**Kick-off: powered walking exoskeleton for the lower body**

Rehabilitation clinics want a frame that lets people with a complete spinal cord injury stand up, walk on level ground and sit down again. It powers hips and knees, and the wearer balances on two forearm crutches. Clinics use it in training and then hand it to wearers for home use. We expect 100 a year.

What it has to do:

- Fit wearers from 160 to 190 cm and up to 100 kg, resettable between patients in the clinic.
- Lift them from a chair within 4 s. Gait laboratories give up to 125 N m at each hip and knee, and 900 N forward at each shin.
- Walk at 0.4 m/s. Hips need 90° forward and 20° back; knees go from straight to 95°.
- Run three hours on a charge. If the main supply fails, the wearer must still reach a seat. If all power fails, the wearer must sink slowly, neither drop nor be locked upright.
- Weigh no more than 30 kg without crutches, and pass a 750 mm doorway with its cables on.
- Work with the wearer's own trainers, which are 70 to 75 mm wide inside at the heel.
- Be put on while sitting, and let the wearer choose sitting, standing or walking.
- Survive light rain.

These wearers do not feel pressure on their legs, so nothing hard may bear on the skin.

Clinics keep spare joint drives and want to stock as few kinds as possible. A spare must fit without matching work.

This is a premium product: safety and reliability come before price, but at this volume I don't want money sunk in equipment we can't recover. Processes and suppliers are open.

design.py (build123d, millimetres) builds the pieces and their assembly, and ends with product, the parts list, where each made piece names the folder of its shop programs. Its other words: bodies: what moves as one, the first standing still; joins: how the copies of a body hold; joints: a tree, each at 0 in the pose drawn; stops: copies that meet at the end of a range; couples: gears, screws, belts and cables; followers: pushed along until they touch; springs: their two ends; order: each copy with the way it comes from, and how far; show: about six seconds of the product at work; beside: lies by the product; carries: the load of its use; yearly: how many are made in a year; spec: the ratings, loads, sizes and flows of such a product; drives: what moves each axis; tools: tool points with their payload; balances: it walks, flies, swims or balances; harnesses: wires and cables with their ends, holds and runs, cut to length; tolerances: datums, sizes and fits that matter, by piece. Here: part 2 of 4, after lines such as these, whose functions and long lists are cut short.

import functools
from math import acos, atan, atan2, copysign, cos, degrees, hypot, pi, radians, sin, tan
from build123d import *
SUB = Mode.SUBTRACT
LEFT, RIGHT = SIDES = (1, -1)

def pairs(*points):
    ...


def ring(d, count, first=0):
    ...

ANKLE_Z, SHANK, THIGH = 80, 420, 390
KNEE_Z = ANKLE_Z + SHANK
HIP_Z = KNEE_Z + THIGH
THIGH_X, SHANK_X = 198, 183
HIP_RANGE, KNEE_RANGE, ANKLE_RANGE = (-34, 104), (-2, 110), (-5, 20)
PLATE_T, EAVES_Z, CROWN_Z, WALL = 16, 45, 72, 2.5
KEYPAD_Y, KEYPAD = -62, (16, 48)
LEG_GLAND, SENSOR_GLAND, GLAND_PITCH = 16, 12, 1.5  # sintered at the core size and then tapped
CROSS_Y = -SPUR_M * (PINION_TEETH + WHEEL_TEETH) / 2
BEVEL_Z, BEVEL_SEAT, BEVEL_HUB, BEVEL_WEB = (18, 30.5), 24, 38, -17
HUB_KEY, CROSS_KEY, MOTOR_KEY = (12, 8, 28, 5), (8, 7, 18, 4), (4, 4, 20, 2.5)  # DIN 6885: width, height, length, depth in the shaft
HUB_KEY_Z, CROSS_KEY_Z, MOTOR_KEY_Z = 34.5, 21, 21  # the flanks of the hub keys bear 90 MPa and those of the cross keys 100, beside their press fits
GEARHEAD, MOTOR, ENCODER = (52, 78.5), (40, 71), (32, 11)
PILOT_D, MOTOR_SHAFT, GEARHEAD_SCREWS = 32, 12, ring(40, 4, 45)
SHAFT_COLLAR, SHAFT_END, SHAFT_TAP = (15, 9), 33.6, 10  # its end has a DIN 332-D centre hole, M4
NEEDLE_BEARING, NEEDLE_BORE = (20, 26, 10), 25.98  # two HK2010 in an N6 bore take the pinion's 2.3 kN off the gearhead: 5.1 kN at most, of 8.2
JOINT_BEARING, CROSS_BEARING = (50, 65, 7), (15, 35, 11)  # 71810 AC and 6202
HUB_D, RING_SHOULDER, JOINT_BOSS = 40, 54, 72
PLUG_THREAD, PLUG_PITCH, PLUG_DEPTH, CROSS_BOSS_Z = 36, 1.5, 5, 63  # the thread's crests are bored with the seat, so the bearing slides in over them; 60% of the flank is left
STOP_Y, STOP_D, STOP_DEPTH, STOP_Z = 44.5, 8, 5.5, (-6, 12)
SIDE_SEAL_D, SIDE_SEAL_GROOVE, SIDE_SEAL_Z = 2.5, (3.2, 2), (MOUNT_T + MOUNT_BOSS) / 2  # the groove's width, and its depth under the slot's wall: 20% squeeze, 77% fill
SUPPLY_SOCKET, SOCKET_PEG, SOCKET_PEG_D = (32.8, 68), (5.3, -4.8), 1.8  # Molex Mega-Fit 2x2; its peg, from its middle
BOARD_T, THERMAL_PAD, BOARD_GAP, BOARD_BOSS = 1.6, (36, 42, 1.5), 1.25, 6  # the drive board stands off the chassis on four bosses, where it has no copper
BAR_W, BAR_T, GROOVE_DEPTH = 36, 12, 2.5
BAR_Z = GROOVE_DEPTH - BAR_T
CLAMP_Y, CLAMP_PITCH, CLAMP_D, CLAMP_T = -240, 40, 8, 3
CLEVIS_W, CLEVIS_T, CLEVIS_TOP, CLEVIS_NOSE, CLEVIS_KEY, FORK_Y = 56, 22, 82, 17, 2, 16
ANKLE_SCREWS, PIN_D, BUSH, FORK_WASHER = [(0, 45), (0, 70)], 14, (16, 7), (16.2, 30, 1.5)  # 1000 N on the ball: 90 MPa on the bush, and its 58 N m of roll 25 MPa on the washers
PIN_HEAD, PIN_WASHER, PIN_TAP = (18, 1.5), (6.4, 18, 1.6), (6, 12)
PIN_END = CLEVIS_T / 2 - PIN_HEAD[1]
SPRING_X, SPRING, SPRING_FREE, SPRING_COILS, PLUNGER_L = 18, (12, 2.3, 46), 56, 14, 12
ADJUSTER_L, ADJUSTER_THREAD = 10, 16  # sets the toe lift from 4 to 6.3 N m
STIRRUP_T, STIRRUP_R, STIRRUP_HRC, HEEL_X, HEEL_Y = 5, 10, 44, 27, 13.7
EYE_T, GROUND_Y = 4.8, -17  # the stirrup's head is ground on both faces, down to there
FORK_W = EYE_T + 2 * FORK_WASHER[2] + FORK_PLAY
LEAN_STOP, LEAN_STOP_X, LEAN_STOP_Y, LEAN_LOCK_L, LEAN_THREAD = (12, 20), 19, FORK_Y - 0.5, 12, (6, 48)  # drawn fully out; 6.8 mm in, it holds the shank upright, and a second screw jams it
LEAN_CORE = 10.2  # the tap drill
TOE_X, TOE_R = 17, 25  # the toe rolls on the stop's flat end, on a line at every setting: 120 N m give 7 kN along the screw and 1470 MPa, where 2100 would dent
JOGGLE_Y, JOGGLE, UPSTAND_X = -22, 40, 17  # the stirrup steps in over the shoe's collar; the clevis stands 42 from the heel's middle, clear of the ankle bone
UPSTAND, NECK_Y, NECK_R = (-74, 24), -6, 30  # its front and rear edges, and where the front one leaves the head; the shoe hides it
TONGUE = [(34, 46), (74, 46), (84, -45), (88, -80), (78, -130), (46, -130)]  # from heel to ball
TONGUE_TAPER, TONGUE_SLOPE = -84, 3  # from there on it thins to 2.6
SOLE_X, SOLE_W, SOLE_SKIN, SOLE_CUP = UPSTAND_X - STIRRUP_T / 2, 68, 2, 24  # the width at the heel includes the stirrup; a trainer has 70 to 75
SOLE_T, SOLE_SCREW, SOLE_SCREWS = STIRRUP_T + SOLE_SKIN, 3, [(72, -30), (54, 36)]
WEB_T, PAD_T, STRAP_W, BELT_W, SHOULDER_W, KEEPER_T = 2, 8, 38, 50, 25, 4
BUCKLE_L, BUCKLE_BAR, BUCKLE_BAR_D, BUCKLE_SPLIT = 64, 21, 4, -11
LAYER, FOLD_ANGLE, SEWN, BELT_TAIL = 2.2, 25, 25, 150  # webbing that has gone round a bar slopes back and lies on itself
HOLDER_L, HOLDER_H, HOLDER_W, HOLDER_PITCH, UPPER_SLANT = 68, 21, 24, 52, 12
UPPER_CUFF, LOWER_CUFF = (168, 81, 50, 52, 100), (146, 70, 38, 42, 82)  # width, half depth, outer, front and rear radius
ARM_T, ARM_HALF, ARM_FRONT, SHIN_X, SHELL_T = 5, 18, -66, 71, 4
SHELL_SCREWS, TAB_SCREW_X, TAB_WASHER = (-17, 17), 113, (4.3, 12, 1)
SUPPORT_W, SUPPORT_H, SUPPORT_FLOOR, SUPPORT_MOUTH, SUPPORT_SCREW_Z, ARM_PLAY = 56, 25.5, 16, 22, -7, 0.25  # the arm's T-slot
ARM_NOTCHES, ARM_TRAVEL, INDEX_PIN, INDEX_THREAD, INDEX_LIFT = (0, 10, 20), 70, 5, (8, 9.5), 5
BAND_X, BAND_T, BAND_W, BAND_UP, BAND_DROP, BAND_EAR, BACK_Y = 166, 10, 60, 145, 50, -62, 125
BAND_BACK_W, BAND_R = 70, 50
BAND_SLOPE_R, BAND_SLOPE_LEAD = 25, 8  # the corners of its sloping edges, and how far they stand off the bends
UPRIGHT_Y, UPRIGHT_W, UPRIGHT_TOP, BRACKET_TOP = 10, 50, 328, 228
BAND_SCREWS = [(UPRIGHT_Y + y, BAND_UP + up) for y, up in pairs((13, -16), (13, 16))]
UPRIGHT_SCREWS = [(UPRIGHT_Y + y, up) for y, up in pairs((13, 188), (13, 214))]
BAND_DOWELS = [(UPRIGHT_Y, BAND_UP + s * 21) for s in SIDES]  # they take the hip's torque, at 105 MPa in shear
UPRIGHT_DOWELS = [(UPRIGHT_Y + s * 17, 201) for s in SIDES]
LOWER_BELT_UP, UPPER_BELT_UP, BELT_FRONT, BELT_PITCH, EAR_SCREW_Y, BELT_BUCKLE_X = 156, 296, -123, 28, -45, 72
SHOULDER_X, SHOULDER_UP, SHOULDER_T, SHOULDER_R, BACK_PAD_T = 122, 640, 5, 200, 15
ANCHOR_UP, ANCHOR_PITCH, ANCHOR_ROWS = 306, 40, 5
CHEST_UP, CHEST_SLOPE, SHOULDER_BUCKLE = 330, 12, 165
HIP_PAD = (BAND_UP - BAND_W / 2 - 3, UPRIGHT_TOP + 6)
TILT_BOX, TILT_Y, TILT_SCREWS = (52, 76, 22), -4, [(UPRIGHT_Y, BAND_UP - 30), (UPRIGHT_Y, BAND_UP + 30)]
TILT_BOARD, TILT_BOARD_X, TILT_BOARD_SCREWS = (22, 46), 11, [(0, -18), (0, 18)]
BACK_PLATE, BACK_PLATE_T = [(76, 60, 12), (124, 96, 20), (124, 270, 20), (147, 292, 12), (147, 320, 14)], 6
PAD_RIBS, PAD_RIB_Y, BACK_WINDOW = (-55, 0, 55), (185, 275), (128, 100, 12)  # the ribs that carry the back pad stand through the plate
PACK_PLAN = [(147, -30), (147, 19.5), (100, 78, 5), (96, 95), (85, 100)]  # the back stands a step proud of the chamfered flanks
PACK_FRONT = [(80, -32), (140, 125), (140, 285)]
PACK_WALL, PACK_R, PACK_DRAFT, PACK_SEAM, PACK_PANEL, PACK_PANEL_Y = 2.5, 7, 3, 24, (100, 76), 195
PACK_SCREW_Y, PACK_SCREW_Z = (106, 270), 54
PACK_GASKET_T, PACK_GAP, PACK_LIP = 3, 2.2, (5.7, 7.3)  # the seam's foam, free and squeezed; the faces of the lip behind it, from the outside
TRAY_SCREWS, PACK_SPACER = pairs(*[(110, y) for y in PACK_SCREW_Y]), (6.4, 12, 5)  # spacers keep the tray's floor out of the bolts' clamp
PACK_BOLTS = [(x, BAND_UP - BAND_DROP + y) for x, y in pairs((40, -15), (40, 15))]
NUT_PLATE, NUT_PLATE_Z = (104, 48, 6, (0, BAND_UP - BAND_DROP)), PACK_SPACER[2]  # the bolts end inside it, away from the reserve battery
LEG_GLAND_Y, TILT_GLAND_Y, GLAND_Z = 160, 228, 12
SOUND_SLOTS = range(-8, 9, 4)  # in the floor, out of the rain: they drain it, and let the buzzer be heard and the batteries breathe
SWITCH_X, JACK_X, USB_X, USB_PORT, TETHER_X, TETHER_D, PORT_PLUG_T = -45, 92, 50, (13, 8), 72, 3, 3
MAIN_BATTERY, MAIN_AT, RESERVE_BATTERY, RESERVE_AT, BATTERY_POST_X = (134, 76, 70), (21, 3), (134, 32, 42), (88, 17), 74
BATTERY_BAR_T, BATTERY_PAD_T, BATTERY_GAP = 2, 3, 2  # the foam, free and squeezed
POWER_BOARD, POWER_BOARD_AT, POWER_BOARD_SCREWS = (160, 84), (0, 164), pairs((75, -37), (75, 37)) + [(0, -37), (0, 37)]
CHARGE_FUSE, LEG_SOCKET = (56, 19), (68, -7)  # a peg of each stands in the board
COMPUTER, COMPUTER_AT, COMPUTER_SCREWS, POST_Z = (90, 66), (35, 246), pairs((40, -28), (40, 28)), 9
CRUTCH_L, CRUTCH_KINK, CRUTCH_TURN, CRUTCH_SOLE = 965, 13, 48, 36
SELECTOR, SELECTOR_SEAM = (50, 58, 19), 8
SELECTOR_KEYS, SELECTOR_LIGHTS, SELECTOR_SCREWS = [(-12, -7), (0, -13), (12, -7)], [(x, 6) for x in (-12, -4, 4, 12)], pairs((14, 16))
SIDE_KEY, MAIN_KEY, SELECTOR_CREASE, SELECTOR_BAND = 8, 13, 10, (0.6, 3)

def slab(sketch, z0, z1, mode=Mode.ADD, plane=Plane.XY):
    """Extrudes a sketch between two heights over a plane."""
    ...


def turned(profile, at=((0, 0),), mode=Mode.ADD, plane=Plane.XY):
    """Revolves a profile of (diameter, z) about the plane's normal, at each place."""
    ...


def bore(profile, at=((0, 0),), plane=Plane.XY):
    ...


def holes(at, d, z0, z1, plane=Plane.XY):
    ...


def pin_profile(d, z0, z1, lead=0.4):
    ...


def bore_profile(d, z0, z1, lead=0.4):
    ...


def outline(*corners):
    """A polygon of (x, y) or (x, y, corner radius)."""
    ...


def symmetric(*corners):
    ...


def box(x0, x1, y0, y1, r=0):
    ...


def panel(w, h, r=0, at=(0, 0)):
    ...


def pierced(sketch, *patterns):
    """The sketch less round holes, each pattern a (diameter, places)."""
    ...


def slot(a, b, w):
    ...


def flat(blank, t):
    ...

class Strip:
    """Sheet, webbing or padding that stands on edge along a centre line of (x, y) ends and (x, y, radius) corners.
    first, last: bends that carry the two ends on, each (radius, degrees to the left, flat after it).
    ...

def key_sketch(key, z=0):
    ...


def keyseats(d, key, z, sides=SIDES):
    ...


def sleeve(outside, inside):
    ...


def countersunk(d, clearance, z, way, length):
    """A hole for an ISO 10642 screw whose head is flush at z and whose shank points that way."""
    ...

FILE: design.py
# Ankle and foot

def make_ankle_clevis():
    """X rearward, Y up. The strut keys into either face, so one clevis serves both legs.
    Double action: the rear channel holds the toe-lifting spring, the front one the stop that the standing wearer leans on."""
    half, d, (low, high), (head, sunk) = CLEVIS_T / 2, LEAN_STOP[0], LEAN_THREAD, PIN_HEAD
    tip = -CLEVIS_NOSE / cos(pi / 4)
    seat = [(PIN_D, half - sunk - 0.4), (PIN_D + 0.8, half - sunk), (head + 0.5, half - sunk), (head + 0.5, half)]
    with BuildPart() as p:
        slab(symmetric((0, tip, CLEVIS_NOSE), (CLEVIS_W / 2, tip + CLEVIS_W / 2, 20), (CLEVIS_W / 2, CLEVIS_TOP, 1.5)), -half, half)
        slab(box(-40, 40, -40, FORK_Y), -FORK_W / 2, FORK_W / 2, SUB)
        for s in SIDES:
            slab(box(-BAR_W / 2 - 0.05, BAR_W / 2 + 0.05, 31.5, CLEVIS_TOP + 10, 5.5), s * (half - CLEVIS_KEY), s * half, SUB)
        bore([(size, -z) for size, z in seat[::-1]] + seat)
        holes(ANKLE_SCREWS, 6, -half, half)
        bore([(0, 4.7), (12.5, 7), (12.5, CLEVIS_TOP - ADJUSTER_THREAD), (14, CLEVIS_TOP - ADJUSTER_THREAD), (14, CLEVIS_TOP)], [(0, SPRING_X)], Plane.ZX)  # M14 x 1.5
        bore([(0, low - 4.9), (LEAN_CORE, low - 3), (LEAN_CORE, low), (d, low), (d, high), (d + 1, high), (d + 1, CLEVIS_TOP)], [(0, -LEAN_STOP_X)], Plane.ZX)
    return p.part


ANKLE_PIN_PROFILE = [*pin_profile(PIN_HEAD[0], -CLEVIS_T / 2, 0, 0.3)[:2], (PIN_HEAD[0], -PIN_END), (PIN_D - 0.02, -PIN_END), *pin_profile(PIN_D - 0.02, 0, PIN_END, 0.5)[2:]]


def make_ankle_pin():
    """Stands in the fork and ties its cheeks, between its sunk head and a screwed washer; the stirrup turns on it, and is held square by the fork's thrust washers."""
    d, depth = PIN_TAP
    return sleeve(ANKLE_PIN_PROFILE, [(d - 1, PIN_END - depth - 2), (d - 1, PIN_END - depth), (d, PIN_END - depth), (d, PIN_END)])


PLUNGER_PROFILE = [(3, 0), (12.4, 2), *pin_profile(12.4, 0, PLUNGER_L)[2:]]


def make_ankle_plunger():
    with BuildPart() as p:
        turned(PLUNGER_PROFILE)
    return p.part


def make_ankle_spring():
    d, wire, length = SPRING
    return sleeve(bore_profile(d, 0, length, 0), bore_profile(d - 2 * wire, 0, length, 0))


SOLE_Y = STIRRUP_T / 2 - ANKLE_Z
STIRRUP_BEND = STIRRUP_R + STIRRUP_T / 2
SOLE_FLAT_X = UPSTAND_X + STIRRUP_BEND
STIRRUP = Strip(STIRRUP_T, (0, HEEL_Y), (0, JOGGLE_Y, STIRRUP_BEND), (UPSTAND_X, JOGGLE_Y - UPSTAND_X / tan(radians(JOGGLE)), STIRRUP_BEND),
                (UPSTAND_X, SOLE_Y, STIRRUP_BEND), (max(TONGUE)[0], SOLE_Y), k=0.43)
TONGUE_TOP = [(TONGUE_TAPER - 60, STIRRUP_T - 60 * tan(radians(TONGUE_SLOPE))), (TONGUE_TAPER, STIRRUP_T)]


def tongue(gap=0):
    """Corners of the stirrup's foot, X inward and Y rearward, that far outside it."""
    ways, radii = [(-1, 1), (1, 1), (1, 0), (1, 0), (1, -1), (-1, -1)], [12, 16, 100, 60, 14, 14]
    rim = [(x + i * gap, y + j * gap, r + gap) for (x, y), (i, j), r in zip(TONGUE, ways, radii)]
    return [(rim[0][0], UPSTAND[1] + gap, 4 - gap), *rim, (rim[-1][0], UPSTAND[0] - gap, 16 - gap)]


def stirrup_head():
    """About the eye, X down and Y rearward: the heel's flat, the round of the eye and the arc of the toe."""
    up = radians(ANKLE_RANGE[1])
    with BuildSketch() as s:
        Circle(HEEL_Y)
        add(box(-HEEL_Y, 0, 0, HEEL_X))
        with Locations(((TOE_R + TOE_X * sin(up) - LEAN_STOP_Y) / cos(up), -TOE_X)):
            Circle(TOE_R)
        add(box(0, STIRRUP.length, -200, 200))
        fillet(s.vertices().sort_by_distance((-8, -11, 0))[0], 3)
    return s.sketch


def stirrup_blank(side):
    """The heel carries the plunger and meets the fork's roof. The neck flares forward into an upstand beside the foot, which takes the bending off the tongue:
    1000 N on the ball give 470 MPa at most, where the steel yields at 1250 and endures 650 from zero to peak."""
    low = STIRRUP.flats[2][3] - 1
    foot = [(STIRRUP.along(3, x, SOLE_Y), y, r) for x, y, r in tongue()]
    edge = outline((-1, HEEL_X), (6, HEEL_X, 3), (20, UPSTAND[1], 15), *foot, (low - 2, UPSTAND[0], 4), (HEEL_Y - NECK_Y, -HEEL_X, NECK_R), (-1, -HEEL_X))
    blank = pierced(edge & Pos(HEEL_Y, 0) * stirrup_head(), (BUSH[0], [(HEEL_Y, 0)]), (SOLE_SCREW, [(STIRRUP.along(3, x, SOLE_Y), y) for x, y in SOLE_SCREWS]))
    return blank if side == LEFT else mirror(blank, Plane.XZ)


@functools.cache
def make_left_stirrup():
    """X inward, Y up, Z rearward."""
    taper = [(z - ANKLE_Z, y) for y, z in TONGUE_TOP]
    with BuildPart() as p:
        add(STIRRUP.formed(stirrup_blank(LEFT), flared=(0, 1)))
        slab(outline(*taper, (taper[1][0], taper[0][1])), SOLE_FLAT_X, 100, SUB, Plane.YZ)
        for s in SIDES:
            slab(box(s * EYE_T / 2, s * STIRRUP_T, GROUND_Y, FORK_Y), -50, 50, SUB)
    return p.part


def make_right_stirrup():
    return mirror(make_left_stirrup(), Plane.XY)


def sole_outline(inset=0):
    """X inward from the stirrup, Y rearward."""
    corners = [(inset, 66 - inset, 34 - inset), (SOLE_W - inset, 66 - inset, 34 - inset), (SOLE_W + 2 - inset, -30, 150), (91 - inset, -122, 90),
               (81 - inset, -196 + inset, 30 - inset), (23 + inset, -190 + inset, 40 - inset), (inset - 5, -120, 70), (inset, UPSTAND[0] - 10, 100)]
    return outline(*[(SOLE_X + x, y, r) for x, y, r in corners])


@functools.cache
def make_right_footplate():
    """Takes the place of the shoe's insole: 7 thick with the tongue at the heel, 5 at the ball and 2.5 at the toes. The stirrup rises through a gap in its edge and heel cup."""
    (tip, thin), (front, rear) = TONGUE_TOP[0], (UPSTAND[0] - 0.5, UPSTAND[1] + 0.5)
    with BuildPart() as bed:
        slab(outline((0, rear), *tongue(0.5), (0, front)), 0, STIRRUP_T)
        slab(outline(*TONGUE_TOP, (tip, STIRRUP_T)), 0, 120, SUB, Plane.YZ)
        slab(outline((0, 0), (SOLE_FLAT_X, 0), (SOLE_FLAT_X, STIRRUP_T), (SOLE_FLAT_X - 3, STIRRUP_T + 1), (SOLE_FLAT_X - 3, 30), (0, 30)), -rear, -front, plane=Plane.XZ)
    with BuildPart() as p:
        slab(sole_outline(), 0, SOLE_CUP)
        slab(sole_outline(SOLE_SKIN), SOLE_T, SOLE_CUP, SUB)
        slab(outline((-200, 2.5), (-175, 2.5), (tip, thin + SOLE_SKIN), (TONGUE_TAPER, SOLE_T, 100), (-30, SOLE_T), (10, SOLE_T + 4, 60), (70, SOLE_CUP), (70, 30), (-200, 30)), 0, 120, SUB, Plane.YZ)
        add(bed.part, mode=SUB)
        bore(countersunk(SOLE_SCREW, 3.4, SOLE_T, -1, SOLE_T), SOLE_SCREWS)
    return p.part


def make_left_footplate():
    return mirror(make_right_footplate(), Plane.YZ)


# Leg straps: X inward from the holder, Y rearward
# Webbing goes round both bars of its buckle: one end is sewn to itself, and the other is a tail that the buckle's lip jams, which sets the girth

HOLDER_HOLES, KEEPER_HOLES = pairs((HOLDER_PITCH / 2, 0)), pairs((BELT_PITCH / 2, 0))


def holder_top(slant):
    return Plane((0, 0, -HOLDER_H), (1, 0, 0), (0, -sin(radians(slant)), -cos(radians(slant))))


def strap_holder(slant):
    """Bridges the length slide; the cuff is screwed to its top."""
    with BuildPart() as p:
        slab(panel(HOLDER_L, HOLDER_W, 5), -HOLDER_H - 4, 0)
        slab(panel(100, 40), 0, 12, SUB, holder_top(slant))
        slab(panel(BAR_W + 1.5, 30), BAR_Z - CLAMP_T - 0.6, 0, SUB)
        bore([(9.5, -HOLDER_H - 4), (9.5, -10), (5.5, -10), (5.5, 0)], HOLDER_HOLES)
        holes(KEEPER_HOLES, 4, -12, 1, holder_top(slant))
    return p.part


def make_slanted_holder():
    return strap_holder(UPPER_SLANT)


def make_strap_holder():
    return strap_holder(0)


ARM_Z = -SUPPORT_FLOOR - ARM_PLAY
INDEX_SEAT = Plane((0, -SUPPORT_W / 2, ARM_Z - ARM_T / 2), (1, 0, 0), (0, -1, 0))
SUPPORT_ENDS = [Plane((s * HOLDER_L / 2, 0, -SUPPORT_FLOOR / 2), (0, 1, 0), (s, 0, 0)) for s in SIDES]


def make_support_holder():
    """The knee support slides in its T-slot, and pulls out to the front to let the leg in. Either end takes the calf strap."""
    with BuildPart() as p:
        slab(panel(HOLDER_L, SUPPORT_W, 5), -SUPPORT_H, 0)
        slab(panel(BAR_W + 1.5, SUPPORT_W + 2), BAR_Z - 0.6, 0, SUB)
        slab(panel(HOLDER_L + 2, SUPPORT_MOUTH), -SUPPORT_H, -SUPPORT_FLOOR, SUB)
        slab(panel(HOLDER_L + 2, 2 * (ARM_HALF + ARM_PLAY)), ARM_Z - ARM_T - ARM_PLAY, -SUPPORT_FLOOR, SUB)
        bore([(9.5, -SUPPORT_FLOOR), (9.5, SUPPORT_SCREW_Z), (5.5, SUPPORT_SCREW_Z), (5.5, 0)], HOLDER_HOLES)
        holes([(0, 0)], INDEX_THREAD[0], -INDEX_THREAD[1] - 2, 0, INDEX_SEAT)
        bore([(0, -INDEX_THREAD[1] - 5), (7, -INDEX_THREAD[1] - 3.7), (7, 0)], plane=INDEX_SEAT)
        for end in SUPPORT_ENDS:
            bore([(3.3, -10), (3.3, -8), (4, -8), (4, 0)], KEEPER_HOLES, end)
    return p.part


def keeper_blank():
    return pierced(panel(BELT_PITCH + 14, 14, 5), (4.5, KEEPER_HOLES))


def make_keeper():
    """Its screws lie flush, as the wearer cannot feel what presses."""
    with BuildPart() as p:
        slab(keeper_blank(), 0, KEEPER_T)
        bore(countersunk(4, 4.5, KEEPER_T, -1, KEEPER_T), KEEPER_HOLES)
    return p.part


FOLD_R = (BUCKLE_BAR_D + WEB_T) / 2
FOLD_SLOPE = (2 * FOLD_R * cos(radians(FOLD_ANGLE)) - LAYER) / sin(radians(FOLD_ANGLE))
FOLD_L = 2 * FOLD_R * sin(radians(FOLD_ANGLE)) + FOLD_SLOPE * cos(radians(FOLD_ANGLE))


def round_bar(hand, back, *corners):
    """A strap's end: round the bar to that hand, so far straight back, then along its own corners, each (their radius, angle, flat after it)."""
    return [(FOLD_R, hand * (180 + FOLD_ANGLE), FOLD_SLOPE), (FOLD_R, -hand * FOLD_ANGLE, back - FOLD_L), *((r + LAYER, angle, run) for r, angle, run in corners)]


def cuff_corners(cuff, inset):
    width, half, outer, front, rear = cuff
    return [(inset, inset - half, outer - inset), (inset, half - inset, outer - inset), (width - inset, half - inset, rear - inset), (width - inset, inset - half, front - inset)]


def buckle_x(cuff):
    return (cuff[2] + cuff[0] - cuff[3]) / 2


def thigh_strap(cuff):
    """Its tail lets the girth out by 150."""
    _, half, outer, front, rear = cuff
    inset = WEB_T / 2
    y, back = inset - half, buckle_x(cuff) - BUCKLE_BAR - outer
    strip = Strip(WEB_T, (buckle_x(cuff) - BUCKLE_BAR, y), *cuff_corners(cuff, inset), (buckle_x(cuff) + BUCKLE_BAR, y), first=round_bar(RIGHT, back, (outer - inset, -30, 4)),
                  last=round_bar(LEFT, back, (front - inset, 90, 2 * half - front - rear), (rear - inset, 60, 4)))
    return strip, pierced(strip.band(STRAP_W), (4.5, [(strip.along(1, 0, x), 0) for x, _ in KEEPER_HOLES]))


def thigh_pad(cuff, w):
    """Lines the strap, and lies over its keeper."""
    inset = WEB_T + PAD_T / 2
    corners = [(max(x, inset + KEEPER_T), y, r) for x, y, r in cuff_corners(cuff, inset)[:3]]
    strip = Strip(PAD_T, (cuff[0] - cuff[3], inset - cuff[1]), *corners, (cuff[0] - inset, cuff[1] - cuff[4] - 10))
    return strip, strip.band(w, 9)


def formed(strip, blank):
    return strip.formed(blank)


def make_upper_thigh_strap():
    return formed(*thigh_strap(UPPER_CUFF))


def make_lower_thigh_strap():
    return formed(*thigh_strap(LOWER_CUFF))


def upper_thigh_pad():
    return thigh_pad(UPPER_CUFF, 70)


def lower_thigh_pad():
    """Two holes let the key through to the thigh's clamp screws."""
    strip, blank = thigh_pad(LOWER_CUFF, 64)
    return strip, pierced(blank, (12, [(strip.along(1, 0, 0), s * CLAMP_PITCH / 2) for s in SIDES]))


def make_upper_thigh_pad():
    return formed(*upper_thigh_pad())


def make_lower_thigh_pad():
    return formed(*lower_thigh_pad())


def support_arm():
    """The shin of the shortest wearer presses with 900 N: 420 MPa, in steel tempered to a yield of 900."""
    strip = Strip(ARM_T, (ARM_T / 2, HOLDER_L / 2 - 1), (ARM_T / 2, ARM_FRONT, 24), (TAB_SCREW_X + 10, ARM_FRONT))
    mid = strip.along(1, SHIN_X, 0)
    edge = [(0, ARM_HALF, 5), (mid - 34, ARM_HALF, 6), (mid - 24, 25, 14), (mid + 24, 25, 14), (mid + 34, ARM_HALF, 6), (strip.length, ARM_HALF, 10)]
    notches = [panel(INDEX_PIN + 0.3, 2 * INDEX_LIFT, 1, (strip.along(0, 0, y), s * ARM_HALF)) for y in ARM_NOTCHES for s in SIDES]
    blank = outline(*edge, *[(u, -v, r) for u, v, r in edge[::-1]]) - slot((mid - 17, 0), (mid + 17, 0), 18) - notches
    return strip, pierced(blank, (4, [(mid, v) for v in SHELL_SCREWS] + [(strip.along(1, TAB_SCREW_X, 0), 0)]))


def make_support_arm():
    return formed(*support_arm())


def side_pad_blank():
    return box(-17, HOLDER_L / 2 - 1, -SUPPORT_W / 2 - 24, SUPPORT_W / 2 + 24, 12)


def make_side_pad():
    return flat(side_pad_blank(), PAD_T)


def shin_curve(t, y, r, wing):
    turn = radians(50)
    half, reach = 12 + r * tan(turn / 2), wing + r * tan(turn / 2)
    ends = [(SHIN_X + s * (half + reach * cos(turn)), y + reach * sin(turn)) for s in SIDES]
    return Strip(t, ends[1], (SHIN_X - half, y, r), (SHIN_X + half, y, r), ends[0])


SHELL_Y = ARM_FRONT + ARM_T / 2 + SHELL_T


def shin_shell():
    strip = shin_curve(SHELL_T, SHELL_Y - SHELL_T / 2, 42, 22)
    return strip, strip.band(116, 20)


def make_shin_shell():
    with BuildPart() as p:
        add(formed(*shin_shell()))
        bore(countersunk(4, 4.5, SHELL_Y, -1, SHELL_T), [(v, SHIN_X) for v in SHELL_SCREWS], Plane.ZX)
    return p.part


def shin_pad():
    strip = shin_curve(PAD_T, SHELL_Y + PAD_T / 2, 42 - (SHELL_T + PAD_T) / 2, 26)
    return strip, strip.band(126, 24)


def make_shin_pad():
    return formed(*shin_pad())


CALF_X, CALF_BACK, CALF_R, CALF_TAB_R, CALF_BUCKLE_Y = 147, 64, 44, 22, -13


def calf_strap():
    y, bar, keeper = (HOLDER_L + WEB_T) / 2, CALF_BUCKLE_Y + BUCKLE_BAR, ARM_Z + SUPPORT_FLOOR / 2
    strip = Strip(WEB_T, (ARM_Z + 0.5, y), (7, y, 6), (36, CALF_BACK, 40), (CALF_X, CALF_BACK, CALF_R), (CALF_X, bar), last=round_bar(LEFT, CALF_BACK - CALF_R - bar, (CALF_R, 90, 50)))
    return strip, pierced(strip.band(STRAP_W), (4.5, [(strip.along(0, keeper, y), x) for x, _ in KEEPER_HOLES]))


def make_calf_strap():
    return formed(*calf_strap())


def calf_tab():
    y, bar = ARM_FRONT - (ARM_T + WEB_T) / 2, CALF_BUCKLE_Y - BUCKLE_BAR
    strip = Strip(WEB_T, (TAB_SCREW_X - 10, y), (CALF_X, y, CALF_TAB_R), (CALF_X, bar), last=round_bar(RIGHT, bar - y - CALF_TAB_R, (CALF_TAB_R, -45, 4)))
    return strip, pierced(strip.band(STRAP_W), (4.5, [(10, 0)]))


def make_calf_tab():
    return formed(*calf_tab())


# Pelvis

def pelvic_band():
    """In walking one hip twists it against the other. Its lower edge slopes down through the front bend and its upper edge through the rear one, so it is widest where it drops"""
    x, y, cut = BAND_X + BAND_T / 2, BACK_Y - BAND_T / 2, 68
    half = [(x, BAND_EAR), (x, y - cut, BAND_R), (x - cut, y, BAND_R)]
    strip = Strip(BAND_T, *half, *[(-c[0], *c[1:]) for c in half[::-1]])
    edges = []
    for s, (start, end) in ((-1, [a for *_, a, _ in strip.bends[:2]]), (1, [b for *_, b in strip.bends[:2]])):
        side, back = BAND_UP + s * BAND_W / 2, BAND_UP - BAND_DROP + s * BAND_BACK_W / 2
        edge = [(0, side, 14), (start + s * BAND_SLOPE_LEAD, side, BAND_SLOPE_R), (end + s * BAND_SLOPE_LEAD, back, BAND_SLOPE_R)]
        edges += (edge + [(strip.length - u, v, r) for u, v, r in edge[::-1]])[::-s]
    return strip, outline(*edges)


EAR_SCREWS = [(EAR_SCREW_Y, LOWER_BELT_UP + x) for x, _ in KEEPER_HOLES]
BELT_SCREWS = [(UPRIGHT_Y, UPPER_BELT_UP + x) for x, _ in KEEPER_HOLES]


def make_pelvic_band():
    strip, blank = pelvic_band()
    with BuildPart() as p:
        add(strip.formed(blank, flared=range(len(strip.bends))))
        bore(countersunk(6, 6.6, BACK_Y - BAND_T, 1, BAND_T), [(up, x) for x, up in PACK_BOLTS], Plane.ZX)
        for s in SIDES:
            bore(countersunk(6, 6.6, s * BAND_X, s, BAND_T), BAND_SCREWS, Plane.YZ)
            holes(BAND_DOWELS, 6, s * BAND_X, s * (BAND_X + BAND_T), Plane.YZ)
            holes(EAR_SCREWS, 4, s * BAND_X, s * (BAND_X + BAND_T), Plane.YZ)
    return p.part


def upright_blank():
    front, rear, foot = UPRIGHT_Y - UPRIGHT_W / 2, UPRIGHT_Y + UPRIGHT_W / 2, BAND_UP + BAND_W / 2 + 1
    slots = [slot((UPRIGHT_Y + s * 13, 262), (UPRIGHT_Y + s * 13, 314), 8) for s in SIDES]
    return outline((front, foot, 2), (rear, foot, 2), (rear, UPRIGHT_TOP, 12), (front, UPRIGHT_TOP, 12)) - slots


def make_trunk_upright():
    with BuildPart() as p:
        slab(upright_blank(), 0, BAND_T)
        bore(countersunk(6, 6.6, 0, 1, BAND_T), UPRIGHT_SCREWS)
        holes(UPRIGHT_DOWELS, 6, 0, BAND_T)
        holes(BELT_SCREWS, 4, 0, BAND_T)
    return p.part


BELT_X, BELT_BACK = BAND_X + BAND_T + WEB_T / 2, BACK_Y - BAND_T - BACK_PAD_T - WEB_T / 2
BELT_ENDS = [(BELT_BUCKLE_X + s * BUCKLE_BAR, BELT_FRONT) for s in SIDES]


def belt(strip, *screws):
    return strip, pierced(strip.band(BELT_W), (4.5, [(strip.along(k, 0, y), x) for k, y in screws for x, _ in KEEPER_HOLES]))


def chest_belt():
    strip = Strip(WEB_T, BELT_ENDS[0], (BELT_X, BELT_FRONT, 42), (BELT_X, BELT_BACK, 66), (-BELT_X, BELT_BACK, 66), (-BELT_X, BELT_FRONT, 42), BELT_ENDS[1],
                  first=round_bar(LEFT, FOLD_L + SEWN), last=round_bar(RIGHT, FOLD_L + BELT_TAIL))
    return belt(strip, (1, UPRIGHT_Y), (3, UPRIGHT_Y))


def waist_belt(side):
    r = 62
    end = round_bar(LEFT, BELT_X - r - BELT_ENDS[0][0], (r, 10, 4)) if side == LEFT else round_bar(RIGHT, FOLD_L + BELT_TAIL)
    return belt(Strip(WEB_T, (side * BELT_X, EAR_SCREW_Y + 12), (side * BELT_X, BELT_FRONT, r), BELT_ENDS[side == RIGHT], last=end), (0, EAR_SCREW_Y))


def make_chest_belt():
    return formed(*chest_belt())


def make_waist_belt():
    return formed(*waist_belt(RIGHT))


def make_waist_tab():
    return formed(*waist_belt(LEFT))


def belt_liner_blank():
    """Between the wearer and belt and buckle: it spreads the 840 N of both hips to 0.07 MPa."""
    return panel(210, 62, 14)


def make_belt_liner():
    return flat(belt_liner_blank(), PAD_T)


def belt_pad_blank():
    """Outside, over the belt's tail."""
    return panel(136, 62, 8)


def make_belt_pad():
    return flat(belt_pad_blank(), PAD_T)


def hip_pad_blank():
    return box(-35, 35, *HIP_PAD, 20)


def make_hip_pad():
    return flat(hip_pad_blank(), PAD_T)


def back_pad_blank():
    return symmetric((80, 40, 30), (90, 150, 40), (142, 200, 30), (142, 320, 24))


def make_back_pad():
    return flat(back_pad_blank(), BACK_PAD_T)


def on_chest(along, behind=0):
    """A point so far up the chest's slope from the belt, and so far behind the webbing; X rearward, Y up."""
    slope = radians(CHEST_SLOPE)
    return BELT_FRONT + WEB_T + along * sin(slope) + behind * cos(slope), CHEST_UP + along * cos(slope) - behind * sin(slope)


def shoulder_strap():
    """Drawn at its longest. Its anchor takes in 160 at the rear, and the buckle 130 at the front: the crest comes down to 495."""
    back, behind = BACK_Y - WEB_T - SHOULDER_T / 2, (WEB_T + SHOULDER_T) / 2
    end = on_chest(10, behind)
    front = end[0] + (SHOULDER_UP - end[1]) * tan(radians(CHEST_SLOPE))
    strip = Strip(SHOULDER_T, (back, ANCHOR_UP + 8), (back, 520, SHOULDER_R), (back - 51, SHOULDER_UP, 85), (front, SHOULDER_UP, 70), end)
    return strip, strip.band(56, 14)

def shoulder_anchor():
    """Box-stitched to the strap above its holes. A keeper clamps it to the back plate by any row; at the top one, the tail ends behind the band's rear bend."""
    start, _, _, straight = shoulder_strap()[0].flats[0]
    y, tail = BACK_Y - WEB_T / 2, 11
    strip = Strip(WEB_T, (y, ANCHOR_UP - tail), (y, start.Y + straight), last=[(SHOULDER_R + (SHOULDER_T + WEB_T) / 2, 15, 2)])
    return strip, pierced(strip.band(BELT_W), (4.5, [(tail + row * ANCHOR_PITCH, x) for row in range(ANCHOR_ROWS) for x, _ in KEEPER_HOLES]))


def make_shoulder_anchor():
    return formed(*shoulder_anchor())


def make_shoulder_strap():
    return formed(*shoulder_strap())


def shoulder_loop():
    strip = Strip(WEB_T, on_chest(SHOULDER_BUCKLE + 85), on_chest(SHOULDER_BUCKLE + BUCKLE_BAR), last=round_bar(RIGHT, FOLD_L + SEWN))
    return strip, strip.band(SHOULDER_W)


def make_shoulder_loop():
    return formed(*shoulder_loop())


def shoulder_tab():
    strip = Strip(WEB_T, (BELT_FRONT + WEB_T, UPPER_BELT_UP - BELT_W / 2), (*on_chest(0), 40), on_chest(SHOULDER_BUCKLE - BUCKLE_BAR), last=round_bar(LEFT, 80))
    return strip, strip.band(SHOULDER_W)


def make_shoulder_tab():
    return formed(*shoulder_tab())


TILT_BOX_SCREWS = [(TILT_Y - y, up - BAND_UP) for y, up in TILT_SCREWS]
TILT_SEAT = Plane((-TILT_BOX[0] / 2, 0, TILT_BOX[2] / 2 + 2), (0, 1, 0), (-1, 0, 0))


def make_tilt_base():
    """X forward, Y up, Z outward from the right hip bracket."""
    with BuildPart() as p:
        slab(panel(*TILT_BOX[:2], 9), 0, 3)
        slab(panel(TILT_BOX[0] - 5.6, TILT_BOX[1] - 5.6, 6.2), 3, 4)
        turned([(7, 4), (7, 8)], [(TILT_BOARD_X, y) for _, y in TILT_BOARD_SCREWS])
        holes([(TILT_BOARD_X, y) for _, y in TILT_BOARD_SCREWS], 2.4, 0, 8)
        holes(TILT_BOX_SCREWS, 4.5, 0, 4)
    return p.part


def make_tilt_box():
    w, h, depth = TILT_BOX
    with BuildPart() as p:
        slab(panel(w, h, 9), 3, depth)
        fillet(p.edges().group_by(Axis.Z)[-1], 3)
        slab(panel(w - 5, h - 5, 6.5), 3, depth - 2.5, SUB)
        turned([(11, 4), (11, depth - 2)], TILT_BOX_SCREWS)
        bore([(4.5, 3), (4.5, 17), (7.6, 17), (7.6, depth)], TILT_BOX_SCREWS)
        slab(box(-w / 2 + 1, -w / 2 + 7, -10, 10), 4.3, depth - 2)
        holes([(0, 0)], SENSOR_GLAND - GLAND_PITCH, -8, 0, TILT_SEAT)
    return p.part


def tilt_board_blank():
    return pierced(panel(*TILT_BOARD, 3), (3.2, TILT_BOARD_SCREWS))


def make_tilt_board():
    return flat(tilt_board_blank(), BOARD_T)


# Pack

@functools.cache
def pack_skin(wall=0):
    """A faceted block with rounded edges, drafted from the seam; with a wall, what lies that far inside."""
    low, high, depth = PACK_FRONT[0][1], PACK_FRONT[-1][1], PACK_PLAN[-1][1]
    side = outline((low - 9, -30), (high + 9, -30), (high + 9, depth - 19), (high - 12, depth + 2), (low + 12, depth + 2), (low - 9, depth - 19))
    plan, front, side = [Face(s.wire().offset_2d(-PACK_R, Kind.INTERSECTION)) for s in (symmetric(*PACK_PLAN), symmetric(*PACK_FRONT), side)]
    with BuildPart() as p:
        slab(front, -10, PACK_SEAM)
        extrude(Pos(0, 0, PACK_SEAM) * front, amount=depth, dir=(0, 0, 1), taper=PACK_DRAFT)
        slab(plan, -300, 50, Mode.INTERSECT, Plane.XZ)
        slab(side, -150, 150, Mode.INTERSECT, Plane.YZ)
        offset(amount=PACK_R - wall)
        split(bisect_by=Plane.XY.offset(wall))
    return p.part


def pack_screw_seats():
    (x0, z0), (x1, z1, _) = PACK_PLAN[1:3]
    x = x0 + (x1 - x0) * (PACK_SCREW_Z - z0) / (z1 - z0)
    return [Plane((s * x, y, PACK_SCREW_Z), (0, 1, 0), (s * (z1 - z0), 0, x0 - x1)) for y in PACK_SCREW_Y for s in SIDES]


PACK_HALF, PACK_TOP = PACK_FRONT[-1]
PACK_GLANDS = [Plane((s * PACK_HALF, y, GLAND_Z), (0, 1, 0), (s, 0, 0)) for s, y in ((-1, LEG_GLAND_Y), (1, LEG_GLAND_Y), (1, TILT_GLAND_Y))]
PACK_GLAND_SIZES = LEG_GLAND, LEG_GLAND, SENSOR_GLAND
PACK_ROOF = Plane((0, PACK_TOP, GLAND_Z), (1, 0, 0), (0, 1, 0))
PACK_POSTS = [(POWER_BOARD_AT[0] + x, POWER_BOARD_AT[1] + y) for x, y in POWER_BOARD_SCREWS] + [(COMPUTER_AT[0] + x, COMPUTER_AT[1] + y) for x, y in COMPUTER_SCREWS]
BATTERIES = [(MAIN_BATTERY, *MAIN_AT), (RESERVE_BATTERY, *RESERVE_AT)]


def layer(z0, z1):
    return Solid.make_box(400, 500, z1 - z0, Plane((-200, -100, z0)))


def pack_rim(outer, inner):
    """A ring along the seam, between two distances from the outside."""
    core = symmetric(*PACK_FRONT).wire()
    edges = [core.offset_2d(-inset - r, Kind.INTERSECTION).offset_2d(r) for inset in (outer, inner) for r in [max(PACK_R - inset, 1)]]
    return Sketch([Face(edges[0], edges[1:])])


def make_pack_tray():
    """Its four posts are screwed to the back plate at the foot and to the shell at the head, so that the floor carries no load."""
    ledge = PACK_SEAM - PACK_GAP
    with BuildPart() as p:
        add(pack_skin() & layer(0, ledge))
        add(pack_skin(PACK_WALL), mode=SUB)
        slab(pack_rim(1.5, PACK_LIP[1]), ledge - PACK_WALL, ledge)
        slab(pack_rim(*PACK_LIP), ledge, PACK_SEAM + 2.5)
        for seat in pack_screw_seats():
            s, y = (1 if seat.origin.X > 0 else -1), seat.origin.Y
            post = flat(box(s * 100, s * 120, y - 6, y + 6), PACK_SCREW_Z + 2).moved(Pos(0, 0, 2))
            add(post.split(seat.offset(-PACK_WALL), Keep.BOTTOM))
            add(flat(box(s * 119, s * PACK_HALF, y - 1.5, y + 1.5), ledge - 3).moved(Pos(0, 0, 2)) & pack_skin(1))
            holes([(0, 0)], 5, -PACK_WALL - 9, 0, seat)
        holes(TRAY_SCREWS, 5, 0, 9)
        for (w, h, depth), y, z in BATTERIES:
            for s in SIDES:
                slab(box(s * (w / 2 - 10), s * (w / 2 + 3), y - h / 2 - 3, y + h / 2 + 3), 2, z + 18)
                slab(box(s * w / 2, s * (BATTERY_POST_X + 6), y - 6, y + 6), 2, z + depth + BATTERY_GAP)
            slab(panel(w + 0.6, h + 0.6, 0, (0, y)), z, z + depth + BATTERY_GAP, SUB)
            holes(pairs((BATTERY_POST_X, y)), 5, z + depth - 7, z + depth + BATTERY_GAP)
        turned([(7, 2), (7, POST_Z)], PACK_POSTS)
        holes(PACK_POSTS, 2.4, 1.5, POST_Z)
        for x in PAD_RIBS:
            slab(box(x - 4, x + 4, *PAD_RIB_Y, 3), -BAND_T - BACK_PLATE_T, 0)
        turned([(PACK_SPACER[1] + 6, 2), (PACK_SPACER[1] + 6, NUT_PLATE_Z)], PACK_BOLTS)  # the spacers are set in these collars with silicone sealant
        holes(PACK_BOLTS, PACK_SPACER[1] + 0.3, 0, NUT_PLATE_Z)
        for seat, size in zip(PACK_GLANDS, PACK_GLAND_SIZES):
            turned([(size + 6, -8), (size + 6, -1)], plane=seat)
            holes([(0, 0)], size - GLAND_PITCH, -8, 0, seat)
        slab(pack_rim(-1, PACK_LIP[0]), ledge, PACK_SEAM, SUB)
        for x in SOUND_SLOTS:
            slab(slot((x, 7), (x, 19), 2), -5, 0, SUB, Plane.XZ.offset(-PACK_FRONT[0][1]))
        slab(panel(19.3, 13, 0, (SWITCH_X, 0)), -6, 0, SUB, PACK_ROOF)
        holes([(JACK_X, 0)], 7, -6, 0, PACK_ROOF)  # tapped M8 x 1 for the charge socket
        slab(panel(*USB_PORT, 2, (USB_X, 0)), -6, 0, SUB, PACK_ROOF)
        holes([(TETHER_X, 0)], TETHER_D, -6, 0, PACK_ROOF)
    return p.part


def pack_dome(wall=0):
    """What stands over the seam, with its sunk panel."""
    depth, spread = PACK_PLAN[-1][1], 2 * wall * tan(pi / 8)
    with BuildPart() as p:
        add(pack_skin(wall) & layer(PACK_SEAM, depth + 1))
        extrude(Plane.XY.offset(depth - wall) * panel(PACK_PANEL[0] + spread, PACK_PANEL[1] + spread, 7, (0, PACK_PANEL_Y)), amount=-3, taper=45, mode=SUB)
        fillet(p.faces().filter_by(Plane.XY).sort_by(Axis.Z)[-1].inner_wires()[0].edges(), 5 - wall)
    return p.part


def make_pack_shell():
    with BuildPart() as p:
        add(pack_dome())
        add(pack_dome(PACK_WALL), mode=SUB)
        for seat in pack_screw_seats():
            holes([(0, 0)], 4.5, -PACK_WALL - 1, 1, seat)
    return p.part


def pack_gasket_blank():
    return pack_rim(0.1, PACK_LIP[0] - 0.1)


def make_pack_gasket():
    """One ring of self-adhesive closed-cell EPDM: the shell's edge beds in it and keeps the rain out."""
    return flat(pack_gasket_blank(), PACK_GASKET_T)


ANCHOR_SCREWS = pairs(*[(SHOULDER_X + x, ANCHOR_UP) for x, _ in KEEPER_HOLES])


def back_plate_blank():
    return pierced(symmetric(*BACK_PLATE) - panel(*BACK_WINDOW, (0, sum(PAD_RIB_Y) / 2)), (6.6, PACK_BOLTS), (4.5, TRAY_SCREWS), (4, ANCHOR_SCREWS))


def make_back_plate():
    """Bolted to the band, it carries the pack and the shoulder straps: 300 N on the upper pack give 100 MPa, and 360 N on each strap 170, against a yield of 240."""
    with BuildPart() as p:
        slab(back_plate_blank(), 0, BACK_PLATE_T)
        bore(countersunk(4, 4.5, 0, 1, BACK_PLATE_T), TRAY_SCREWS)
    return p.part


def nut_plate_blank():
    return pierced(panel(*NUT_PLATE) - panel(56, 20, *NUT_PLATE[2:]), (6, PACK_BOLTS))


def make_nut_plate():
    return flat(nut_plate_blank(), BAND_T)


def battery_bar_blank():
    return pierced(panel(2 * BATTERY_POST_X + 14, 20, 4), (4.5, pairs((BATTERY_POST_X, 0))))


def make_battery_bar():
    return flat(battery_bar_blank(), BATTERY_BAR_T)


def battery_pad_blank():
    return panel(MAIN_BATTERY[0] - 10, 20, 2)


def make_battery_pad():
    return flat(battery_pad_blank(), BATTERY_PAD_T)


def make_port_plug():
    """Flanged rain caps for service port and charge socket, each with a lifting tab, on a tether that is barbed into the roof."""
    bung, strap = panel(USB_PORT[0] + 0.6, USB_PORT[1] + 0.6, 2.3, (USB_X, 0)), PORT_PLUG_T - 1.2
    with BuildPart() as p:
        slab(box(USB_X - 22, JACK_X + 19, -3.5, 3.5, 3), strap, PORT_PLUG_T)
        slab(panel(USB_PORT[0] + 7, USB_PORT[1] + 7, 4, (USB_X, 0)), 0, PORT_PLUG_T)
        slab(bung, -PACK_WALL, 0)
        extrude(Pos(0, 0, -PACK_WALL) * bung, amount=-1, taper=35)
        turned([(15, 0), (15, PORT_PLUG_T)], [(JACK_X, 0)])
        holes([(JACK_X, 0)], 10.2, 0, 2)
        turned([(4.8, -2), (5.9, -1), (5.9, 2)], [(JACK_X, 0)])
        turned([(2, -PACK_WALL - 3), (TETHER_D + 1, -PACK_WALL - 0.5), (TETHER_D, -PACK_WALL), (TETHER_D, 0), (6, 0), (6, strap)], [(TETHER_X, 0)])
    return p.part


def power_board_blank():
    return pierced(panel(*POWER_BOARD, 3), (3.2, POWER_BOARD_SCREWS))


def make_power_board():
    pegs = [(s * (LEG_SOCKET[0] - SOCKET_PEG[1]), LEG_SOCKET[1] + s * SOCKET_PEG[0]) for s in SIDES]
    return flat(pierced(power_board_blank(), (2.4, [CHARGE_FUSE]), (SOCKET_PEG_D, pegs)), BOARD_T)


def computer_board_blank():
    return pierced(panel(*COMPUTER, 3), (3.2, COMPUTER_SCREWS))


def make_computer_board():
    return flat(computer_board_blank(), BOARD_T)


# Wrist selector

def selector_outline(inset=0):
    return panel(SELECTOR[0] - 2 * inset, SELECTOR[1] - 2 * inset, 20 - inset)


SELECTOR_BOARD_Z = SELECTOR_SEAM + 2


def make_selector_base():
    with BuildPart() as p:
        slab(selector_outline(), 0, SELECTOR_SEAM)
        chamfer(p.edges().group_by(Axis.Z)[0], 1.5)
        slab(selector_outline(2), 2, SELECTOR_SEAM, SUB)
        turned([(7, 2), (7, SELECTOR_BOARD_Z)], SELECTOR_SCREWS)
        bore([(4.8, 0), (4.8, 6.5), (2.6, 6.5), (2.6, SELECTOR_BOARD_Z)], SELECTOR_SCREWS)
    return p.part


def make_selector_top():
    top = SELECTOR[2]
    with BuildPart() as p:
        slab(selector_outline(), SELECTOR_SEAM, top)
        fillet(p.edges().group_by(Axis.Z)[-1], 3.5)
        slab(selector_outline(-SELECTOR_BAND[0]), SELECTOR_SEAM, SELECTOR_SEAM + SELECTOR_BAND[1])
        slab(panel(SELECTOR[0], 0.8, 0, (0, SELECTOR_CREASE)), top - 0.5, top, SUB)
        slab(selector_outline(2), SELECTOR_SEAM, top - 2, SUB)
        turned([(5.5, SELECTOR_BOARD_Z + BOARD_T), (5.5, top - 1)], SELECTOR_SCREWS)
        holes(SELECTOR_SCREWS, 1.7, SELECTOR_BOARD_Z, top - 1.5)
        holes(SELECTOR_KEYS[::2], SIDE_KEY + 0.6, top - 2, top)
        bore([(MAIN_KEY + 0.6, top - 2), (MAIN_KEY + 0.6, top - 0.7), (MAIN_KEY + 2, top)], SELECTOR_KEYS[1:2])
        holes(SELECTOR_LIGHTS, 2.5, top - 2, top)
    return p.part


def selector_key(cap):
    with BuildPart() as p:
        slab(panel(5.2, 5.2), 0, 1.5)
        turned([(3, 1.5), (3, 4.5), (cap, 4.5), (cap, 8), (cap - 1.5, 8.6)])
    return p.part


def selector_board_blank():
    return pierced(selector_outline(3), (2.7, SELECTOR_SCREWS))


def make_selector_board():
    return flat(selector_board_blank(), BOARD_T)


WRIST, WRIST_W = (66, 46), 20


def wrist_strap():
    """Its ends lie flat under the buckle"""
    x, y = WRIST[0] / 2, -WEB_T / 2
    far, end = y - WRIST[1], 4
    strip = Strip(WEB_T, (end, far), (x, far, 22), (x, y, 20), (-x, y, 20), (-x, far, 22), (-end, far))
    return strip, strip.band(WRIST_W)


def make_wrist_strap():
    return formed(*wrist_strap())


# Bought parts

def hexagon(across):
    return outline(*ring(across / cos(pi / 6), 6))


@functools.cache
def standard(name):
    """A screw, pin or insert, by its standard's name."""
    kind, size = name.split()
    d, length = map(float, size.lstrip("M").split("x"))
    shank = [(0.8 * d, -length), (d, 0.1 * d - length)]
    cap, button = {3: 5.5, 4: 7, 5: 8.5, 6: 10}.get(d, 0), {3: 5.7, 4: 7.6, 5: 9.5, 6: 10.5, 8: 14}.get(d, 0)
    profile = {"ISO4762": [*shank, (d, 0), (cap, 0), (cap, 0.9 * d), (0.9 * cap, d)],
               "ISO7380": [*shank, (d, 0), (button, 0), (button, 0.08 * d), (0.9 * button, 0.22 * d), (0.7 * button, 0.42 * d), (0.45 * button, 0.55 * d)],
               "ISO10642": [*shank, (d, -0.62 * d), (2.24 * d, 0)],
               "ISO4026": [*shank, (d, 0)],
               "TAPPING": [(0.2 * d, -length), (d, 0.8 * d - length), (d, 0), (1.9 * d, 0), (1.9 * d, 0.48 * d), (1.25 * d, 0.83 * d)],
               "ISO2338": pin_profile(d, 0, length, d / 10),
               "MAGNET": pin_profile(d, 0, length, 0.15),
               "INSERT": [(d + 1, -length), (d + 1, 0)]}[kind]
    with BuildPart() as p:
        turned(profile)
        if kind == "INSERT":
            holes([(0, 0)], d, -length, 0)
        elif kind not in ("ISO2338", "MAGNET"):
            slab(hexagon(d * {"ISO4762": 0.8, "ISO4026": 0.5}.get(kind, 0.62)), profile[-1][1] - 0.4 * d, profile[-1][1], SUB)
    return p.part


def bearing_ring(inside, outside, width):
    return sleeve(pin_profile(outside, 0, width, 0.3), bore_profile(inside, 0, width, 0.5))


def make_joint_inner_ring():
    return bearing_ring(JOINT_BEARING[0], RING_SHOULDER + 0.4, JOINT_BEARING[2])


def make_joint_outer_ring():
    return bearing_ring(RING_SHOULDER + 0.6, *JOINT_BEARING[1:])


def make_cross_inner_ring():
    return bearing_ring(CROSS_BEARING[0], 20.4, CROSS_BEARING[2])


def make_cross_outer_ring():
    return bearing_ring(20.6, *CROSS_BEARING[1:])


def parallel_key(key):
    with BuildPart() as p:
        slab(key_sketch(key), 0, key[1])
        chamfer(p.edges().filter_by(Plane.XY), key[0] / 15)
    return p.part


def make_cross_key():
    """Round at one end; the other is cut square, against the thrust ring."""
    with BuildPart() as p:
        add(parallel_key(CROSS_KEY))
        split(bisect_by=Plane.ZX.offset(BEVEL_Z[0] - CROSS_KEY_Z))
    return p.part


def make_needle_bearing():
    return bearing_ring(NEEDLE_BEARING[0] + 0.04, *NEEDLE_BEARING[1:])


MOTOR_FACE = -GEARHEAD[1]
MOTOR_TAIL = MOTOR_FACE - MOTOR[1]


def make_gearhead():
    """About its face, the shaft along +Z."""
    with BuildPart() as p:
        turned([(MOTOR[0] + 2, MOTOR_FACE), *pin_profile(GEARHEAD[0], MOTOR_FACE + 5, 0, 1), (PILOT_D - 0.04, 0), (PILOT_D - 0.04, 3)])
        bore([(6.1, MOTOR_FACE), (6.1, MOTOR_FACE + 8), (41, MOTOR_FACE + 8), (41, -14), (15.1, -14), (15.1, 3)])
        holes(GEARHEAD_SCREWS, 5, -11, 0)
    return p.part


def make_gearhead_output():
    shaft = MOTOR_SHAFT - 0.03
    with BuildPart() as p:
        turned([(40, MOTOR_FACE + 9), (40, -14.1), (SHAFT_COLLAR[0], -14.1), SHAFT_COLLAR, (shaft, SHAFT_COLLAR[1]), *pin_profile(shaft, 0, SHAFT_END)[2:]])
        holes([(0, 0)], 4, SHAFT_END - SHAFT_TAP, SHAFT_END)
        keyseats(MOTOR_SHAFT, MOTOR_KEY, MOTOR_KEY_Z, [1])
        holes([(0, 0)], 12.3, MOTOR_FACE, MOTOR_FACE + 18.5)
    return p.part


def make_motor():
    with BuildPart() as p:
        turned(pin_profile(MOTOR[0], MOTOR_TAIL, MOTOR_FACE, 0.8))
        bore([(6.1, MOTOR_TAIL), (6.1, MOTOR_TAIL + 12), (31, MOTOR_TAIL + 12), (31, MOTOR_FACE - 7), (6.1, MOTOR_FACE - 7), (6.1, MOTOR_FACE)])
    return p.part


def make_motor_rotor():
    with BuildPart() as p:
        turned([(6, MOTOR_TAIL - 7), (6, MOTOR_TAIL + 12.1), (30, MOTOR_TAIL + 12.1), (30, MOTOR_FACE - 7.1), (6, MOTOR_FACE - 7.1), (6, MOTOR_FACE + 9), (12, MOTOR_FACE + 9), (12, MOTOR_FACE + 18)])
    return p.part


def make_motor_encoder():
    return sleeve(pin_profile(ENCODER[0], MOTOR_TAIL - ENCODER[1], MOTOR_TAIL, 0.8), [(8, MOTOR_TAIL - 8), (8, MOTOR_TAIL)])


GLAND_SIZES, GLAND_THREAD = {LEG_GLAND: (19, 21.2, 25), SENSOR_GLAND: (15, 16.7, 22)}, 8  # across flats, nut, length
LEG_CABLE, TILT_CABLE, CLIP_AT, CLIP_Z = 9, 3.6, (34, -86), 5.8


def make_cable_clip():
    with BuildPart() as p:
        slab(panel(10, 12, 1), 0, 1.2)
        turned(pin_profile(LEG_CABLE + 2, -3, 3, 0.2), [(0, CLIP_Z)], plane=Plane.XZ)
        holes([(0, CLIP_Z)], LEG_CABLE, -3, 3, Plane.XZ)
        slab(panel(2, 8), CLIP_Z, 2 * CLIP_Z, SUB)
    return p.part


def cable_gland(size, cable):
    """Its seal drawn tight on a cable of that diameter."""
    flats, nut, length = GLAND_SIZES[size]
    with BuildPart() as p:
        turned([(size, -GLAND_THREAD), (size, 5.5), (nut, 5.5), (nut, length - 6), (nut - 1, length - 4.9), (0.72 * nut, length)])
        slab(hexagon(flats), 0, 3.5)
        bore([(size - 5.5, -GLAND_THREAD), (size - 5.5, 2), (cable, 3), (cable, length - 6), (size - 5.5, length)])
    return p.part


def make_keypad():
    with BuildPart() as p:
        slab(panel(*KEYPAD, 3.7), 0, 1)
        turned([(11, 1), (8, 1.7)], [(0, -13), (0, 13)])
    return p.part


def thermal_pad_blank():
    return panel(*THERMAL_PAD[:2], 3)


def make_thermal_pad():
    return flat(thermal_pad_blank(), THERMAL_PAD[2])


def make_side_seal():
    """Cut to stand from the chassis into the hood's gasket; each end gets a dab of the flange sealant"""
    with BuildPart() as p:
        turned(bore_profile(SIDE_SEAL_D, 0, CROSS_BOSS_Z - PLATE_T + 0.5, 0))
    return p.part


def make_ankle_bush():
    return sleeve(pin_profile(BUSH[0] + 0.03, 0, BUSH[1], 0.3), bore_profile(PIN_D + 0.06, 0, BUSH[1], 0.2))


def make_spring_screw():
    with BuildPart() as p:
        turned(pin_profile(14, 0, ADJUSTER_L, 0.8))
        slab(hexagon(6), ADJUSTER_L - 5, ADJUSTER_L, SUB)
    return p.part


def buckle(w):
    """A side-release buckle, shut, with a bar and a jamming lip at each end."""
    with BuildPart() as p:
        slab(panel(BUCKLE_L, w + 8, 3), 0, 8)
        chamfer(p.edges().group_by(Axis.Z)[-1], 1.5)
        slab(panel(20, w + 10, 0, (2, 0)), 2, 6, SUB)
        holes([(2, s * (w / 2 + 7)) for s in SIDES], 20, 0, 9)
        slab(panel(1, w + 10, 0, (BUCKLE_SPLIT, 0)), 6, 9, SUB)
        for s in SIDES:
            slab(panel(12, w + 1, 0, (s * BUCKLE_BAR, 0)), 0, 9, SUB)
            slab(panel(12, w + 1, 0, (s * BUCKLE_L / 2, 0)), 0, 3.6, SUB)
        turned([(BUCKLE_BAR_D - 0.1, -w / 2 - 1), (BUCKLE_BAR_D - 0.1, w / 2 + 1)], pairs((BUCKLE_BAR, BUCKLE_BAR_D / 2)), plane=Plane.XZ)
    return p.part


def buckle_half(keep):
    with BuildPart() as p:
        add(buckle(STRAP_W))
        split(bisect_by=Plane.YZ.offset(BUCKLE_SPLIT), keep=keep)
    return p.part


def make_index_body():
    """A sprung index plunger, about the face that it seats on."""
    d, length = INDEX_THREAD
    with BuildPart() as p:
        turned([(d - 1, -length), (d, 0.5 - length), (d, 0)])
        slab(hexagon(10), 0, 10)
        holes([(0, 0)], INDEX_PIN + 0.06, -length, 10)
    return p.part


def make_index_pin():
    tip = 0.3 - INDEX_THREAD[1] - INDEX_LIFT
    with BuildPart() as p:
        turned([*pin_profile(INDEX_PIN, tip, 0, 0.6)[:2], (INDEX_PIN, 10), (10, 10), (10, 15), (16, 19), (16, 21), (13, 22)])
    return p.part


def make_wrist_buckle():
    return scale(buckle(STRAP_W), WRIST_W / STRAP_W, about=(0, 0, 0))


def washer(inside, outside, t):
    return sleeve(bore_profile(outside, 0, t, 0), bore_profile(inside, 0, t, 0))


def make_stop_pin():
    with BuildPart() as p:
        turned(pin_profile(STOP_D, *STOP_Z, 0.8))
    return p.part


def battery(size):
    with BuildPart() as p:
        slab(panel(*size[:2]), 0, size[2])
        fillet(p.edges(), 3)
    return p.part


def make_main_switch():
    with BuildPart() as p:
        slab(panel(21, 15), 0, 2)
        slab(panel(19, 12.7), -11, 0)
        slab(outline((-8.3, 2), (8.3, 2), (8.3, 5), (-8.3, 3)), -5, 5, plane=Plane.XZ)
        for s in SIDES:
            slab(panel(0.8, 4.8, 0, (s * 3.5, 0)), -17, -11)
    return p.part


def make_charge_socket():
    return sleeve([(6.5, -13), (6.5, -8), (8, -8), (8, 0), (10, 0), (10, 2)], [(5.6, -7), (5.6, 2)])


FOREARM = Plane((0, 0, CRUTCH_L), (1, 0, 0), (0, sin(radians(CRUTCH_KINK)), cos(radians(CRUTCH_KINK))))


def crutch_rod(d, start):
    """The tube's line from that height, kinked at the grip toward the forearm."""
    with BuildPart() as p:
        with BuildLine():
            FilletPolyline((0, 0, start), FOREARM.origin, FOREARM.offset(220).origin, radius=60)
        with BuildSketch(Plane.XY.offset(start)):
            Circle(d / 2)
        sweep()
    return p.part


def make_crutch_tube():
    """From its tip along Z; the grip points to -Y."""
    with BuildPart() as p:
        turned([(19, 45), (19, 380), (26, 380), (26, 402)])
        add(crutch_rod(22, 402))
        add(crutch_rod(16, 45), mode=SUB)
        holes([(0, 440 + 25 * k) for k in range(9)], 6, -12, 12, Plane.YZ)
    return p.part


def make_crutch_tip():
    return sleeve([(CRUTCH_SOLE, 0), (46, 6), (47, 20), (44, 23), (47, 26), (46, 45), (27, 100)], [(18.4, 45), (18.4, 100)])


def make_crutch_grip():
    with BuildPart() as p:
        turned([(26, CRUTCH_L - 130), (32, CRUTCH_L - 30), (36, CRUTCH_L - 20), (36, CRUTCH_L + 16), (33, CRUTCH_L + 19)])
        turned([(28, 0), (28, 26), (34, 60), (31, 108), (36, 116), (28, 124)], [(0, CRUTCH_L)], plane=Plane.XZ)
        add(crutch_rod(22, 402), mode=SUB)
    return p.part


def make_crutch_cuff():
    """Along the forearm, from the grip."""
    top = 290
    with BuildPart() as p:
        turned([(28, 150), (28, 235), (20, top - 6)])
        turned(pin_profile(98, top - 40, top, 1.5), [(0, -54)])
        holes([(0, -54)], 90, top - 40, top)
        slab(panel(36, 40, 0, (0, -100)), top - 40, top, SUB)
        holes([(0, 0)], 22, 150, 220)
    return p.part


# Places

def frame(origin, x, z):
    return Plane(origin, x, z).location


def point(place, *local):
    return [round(v, 3) for v in (place * Pos(*local)).position]


def way(place, *local):
    return [round(v, 5) for v in ((place * Pos(*local)).position - place.position).normalized()]


FLIP = Rot(180, 0, 0)
SIDE_NAME = {LEFT: "left", RIGHT: "right"}
HIPS = [frame((s * THIGH_X, 0, HIP_Z), (0, s, 0), (s, 0, 0)) for s in SIDES]
KNEES = [frame((s * SHANK_X, 0, KNEE_Z), (0, s, 0), (s, 0, 0)) for s in SIDES]
UNITS = HIPS + KNEES
CROSS_SHAFTS = [u * Pos(0, CROSS_Y, 0) * Rot(0, 0, 90) for u in UNITS]
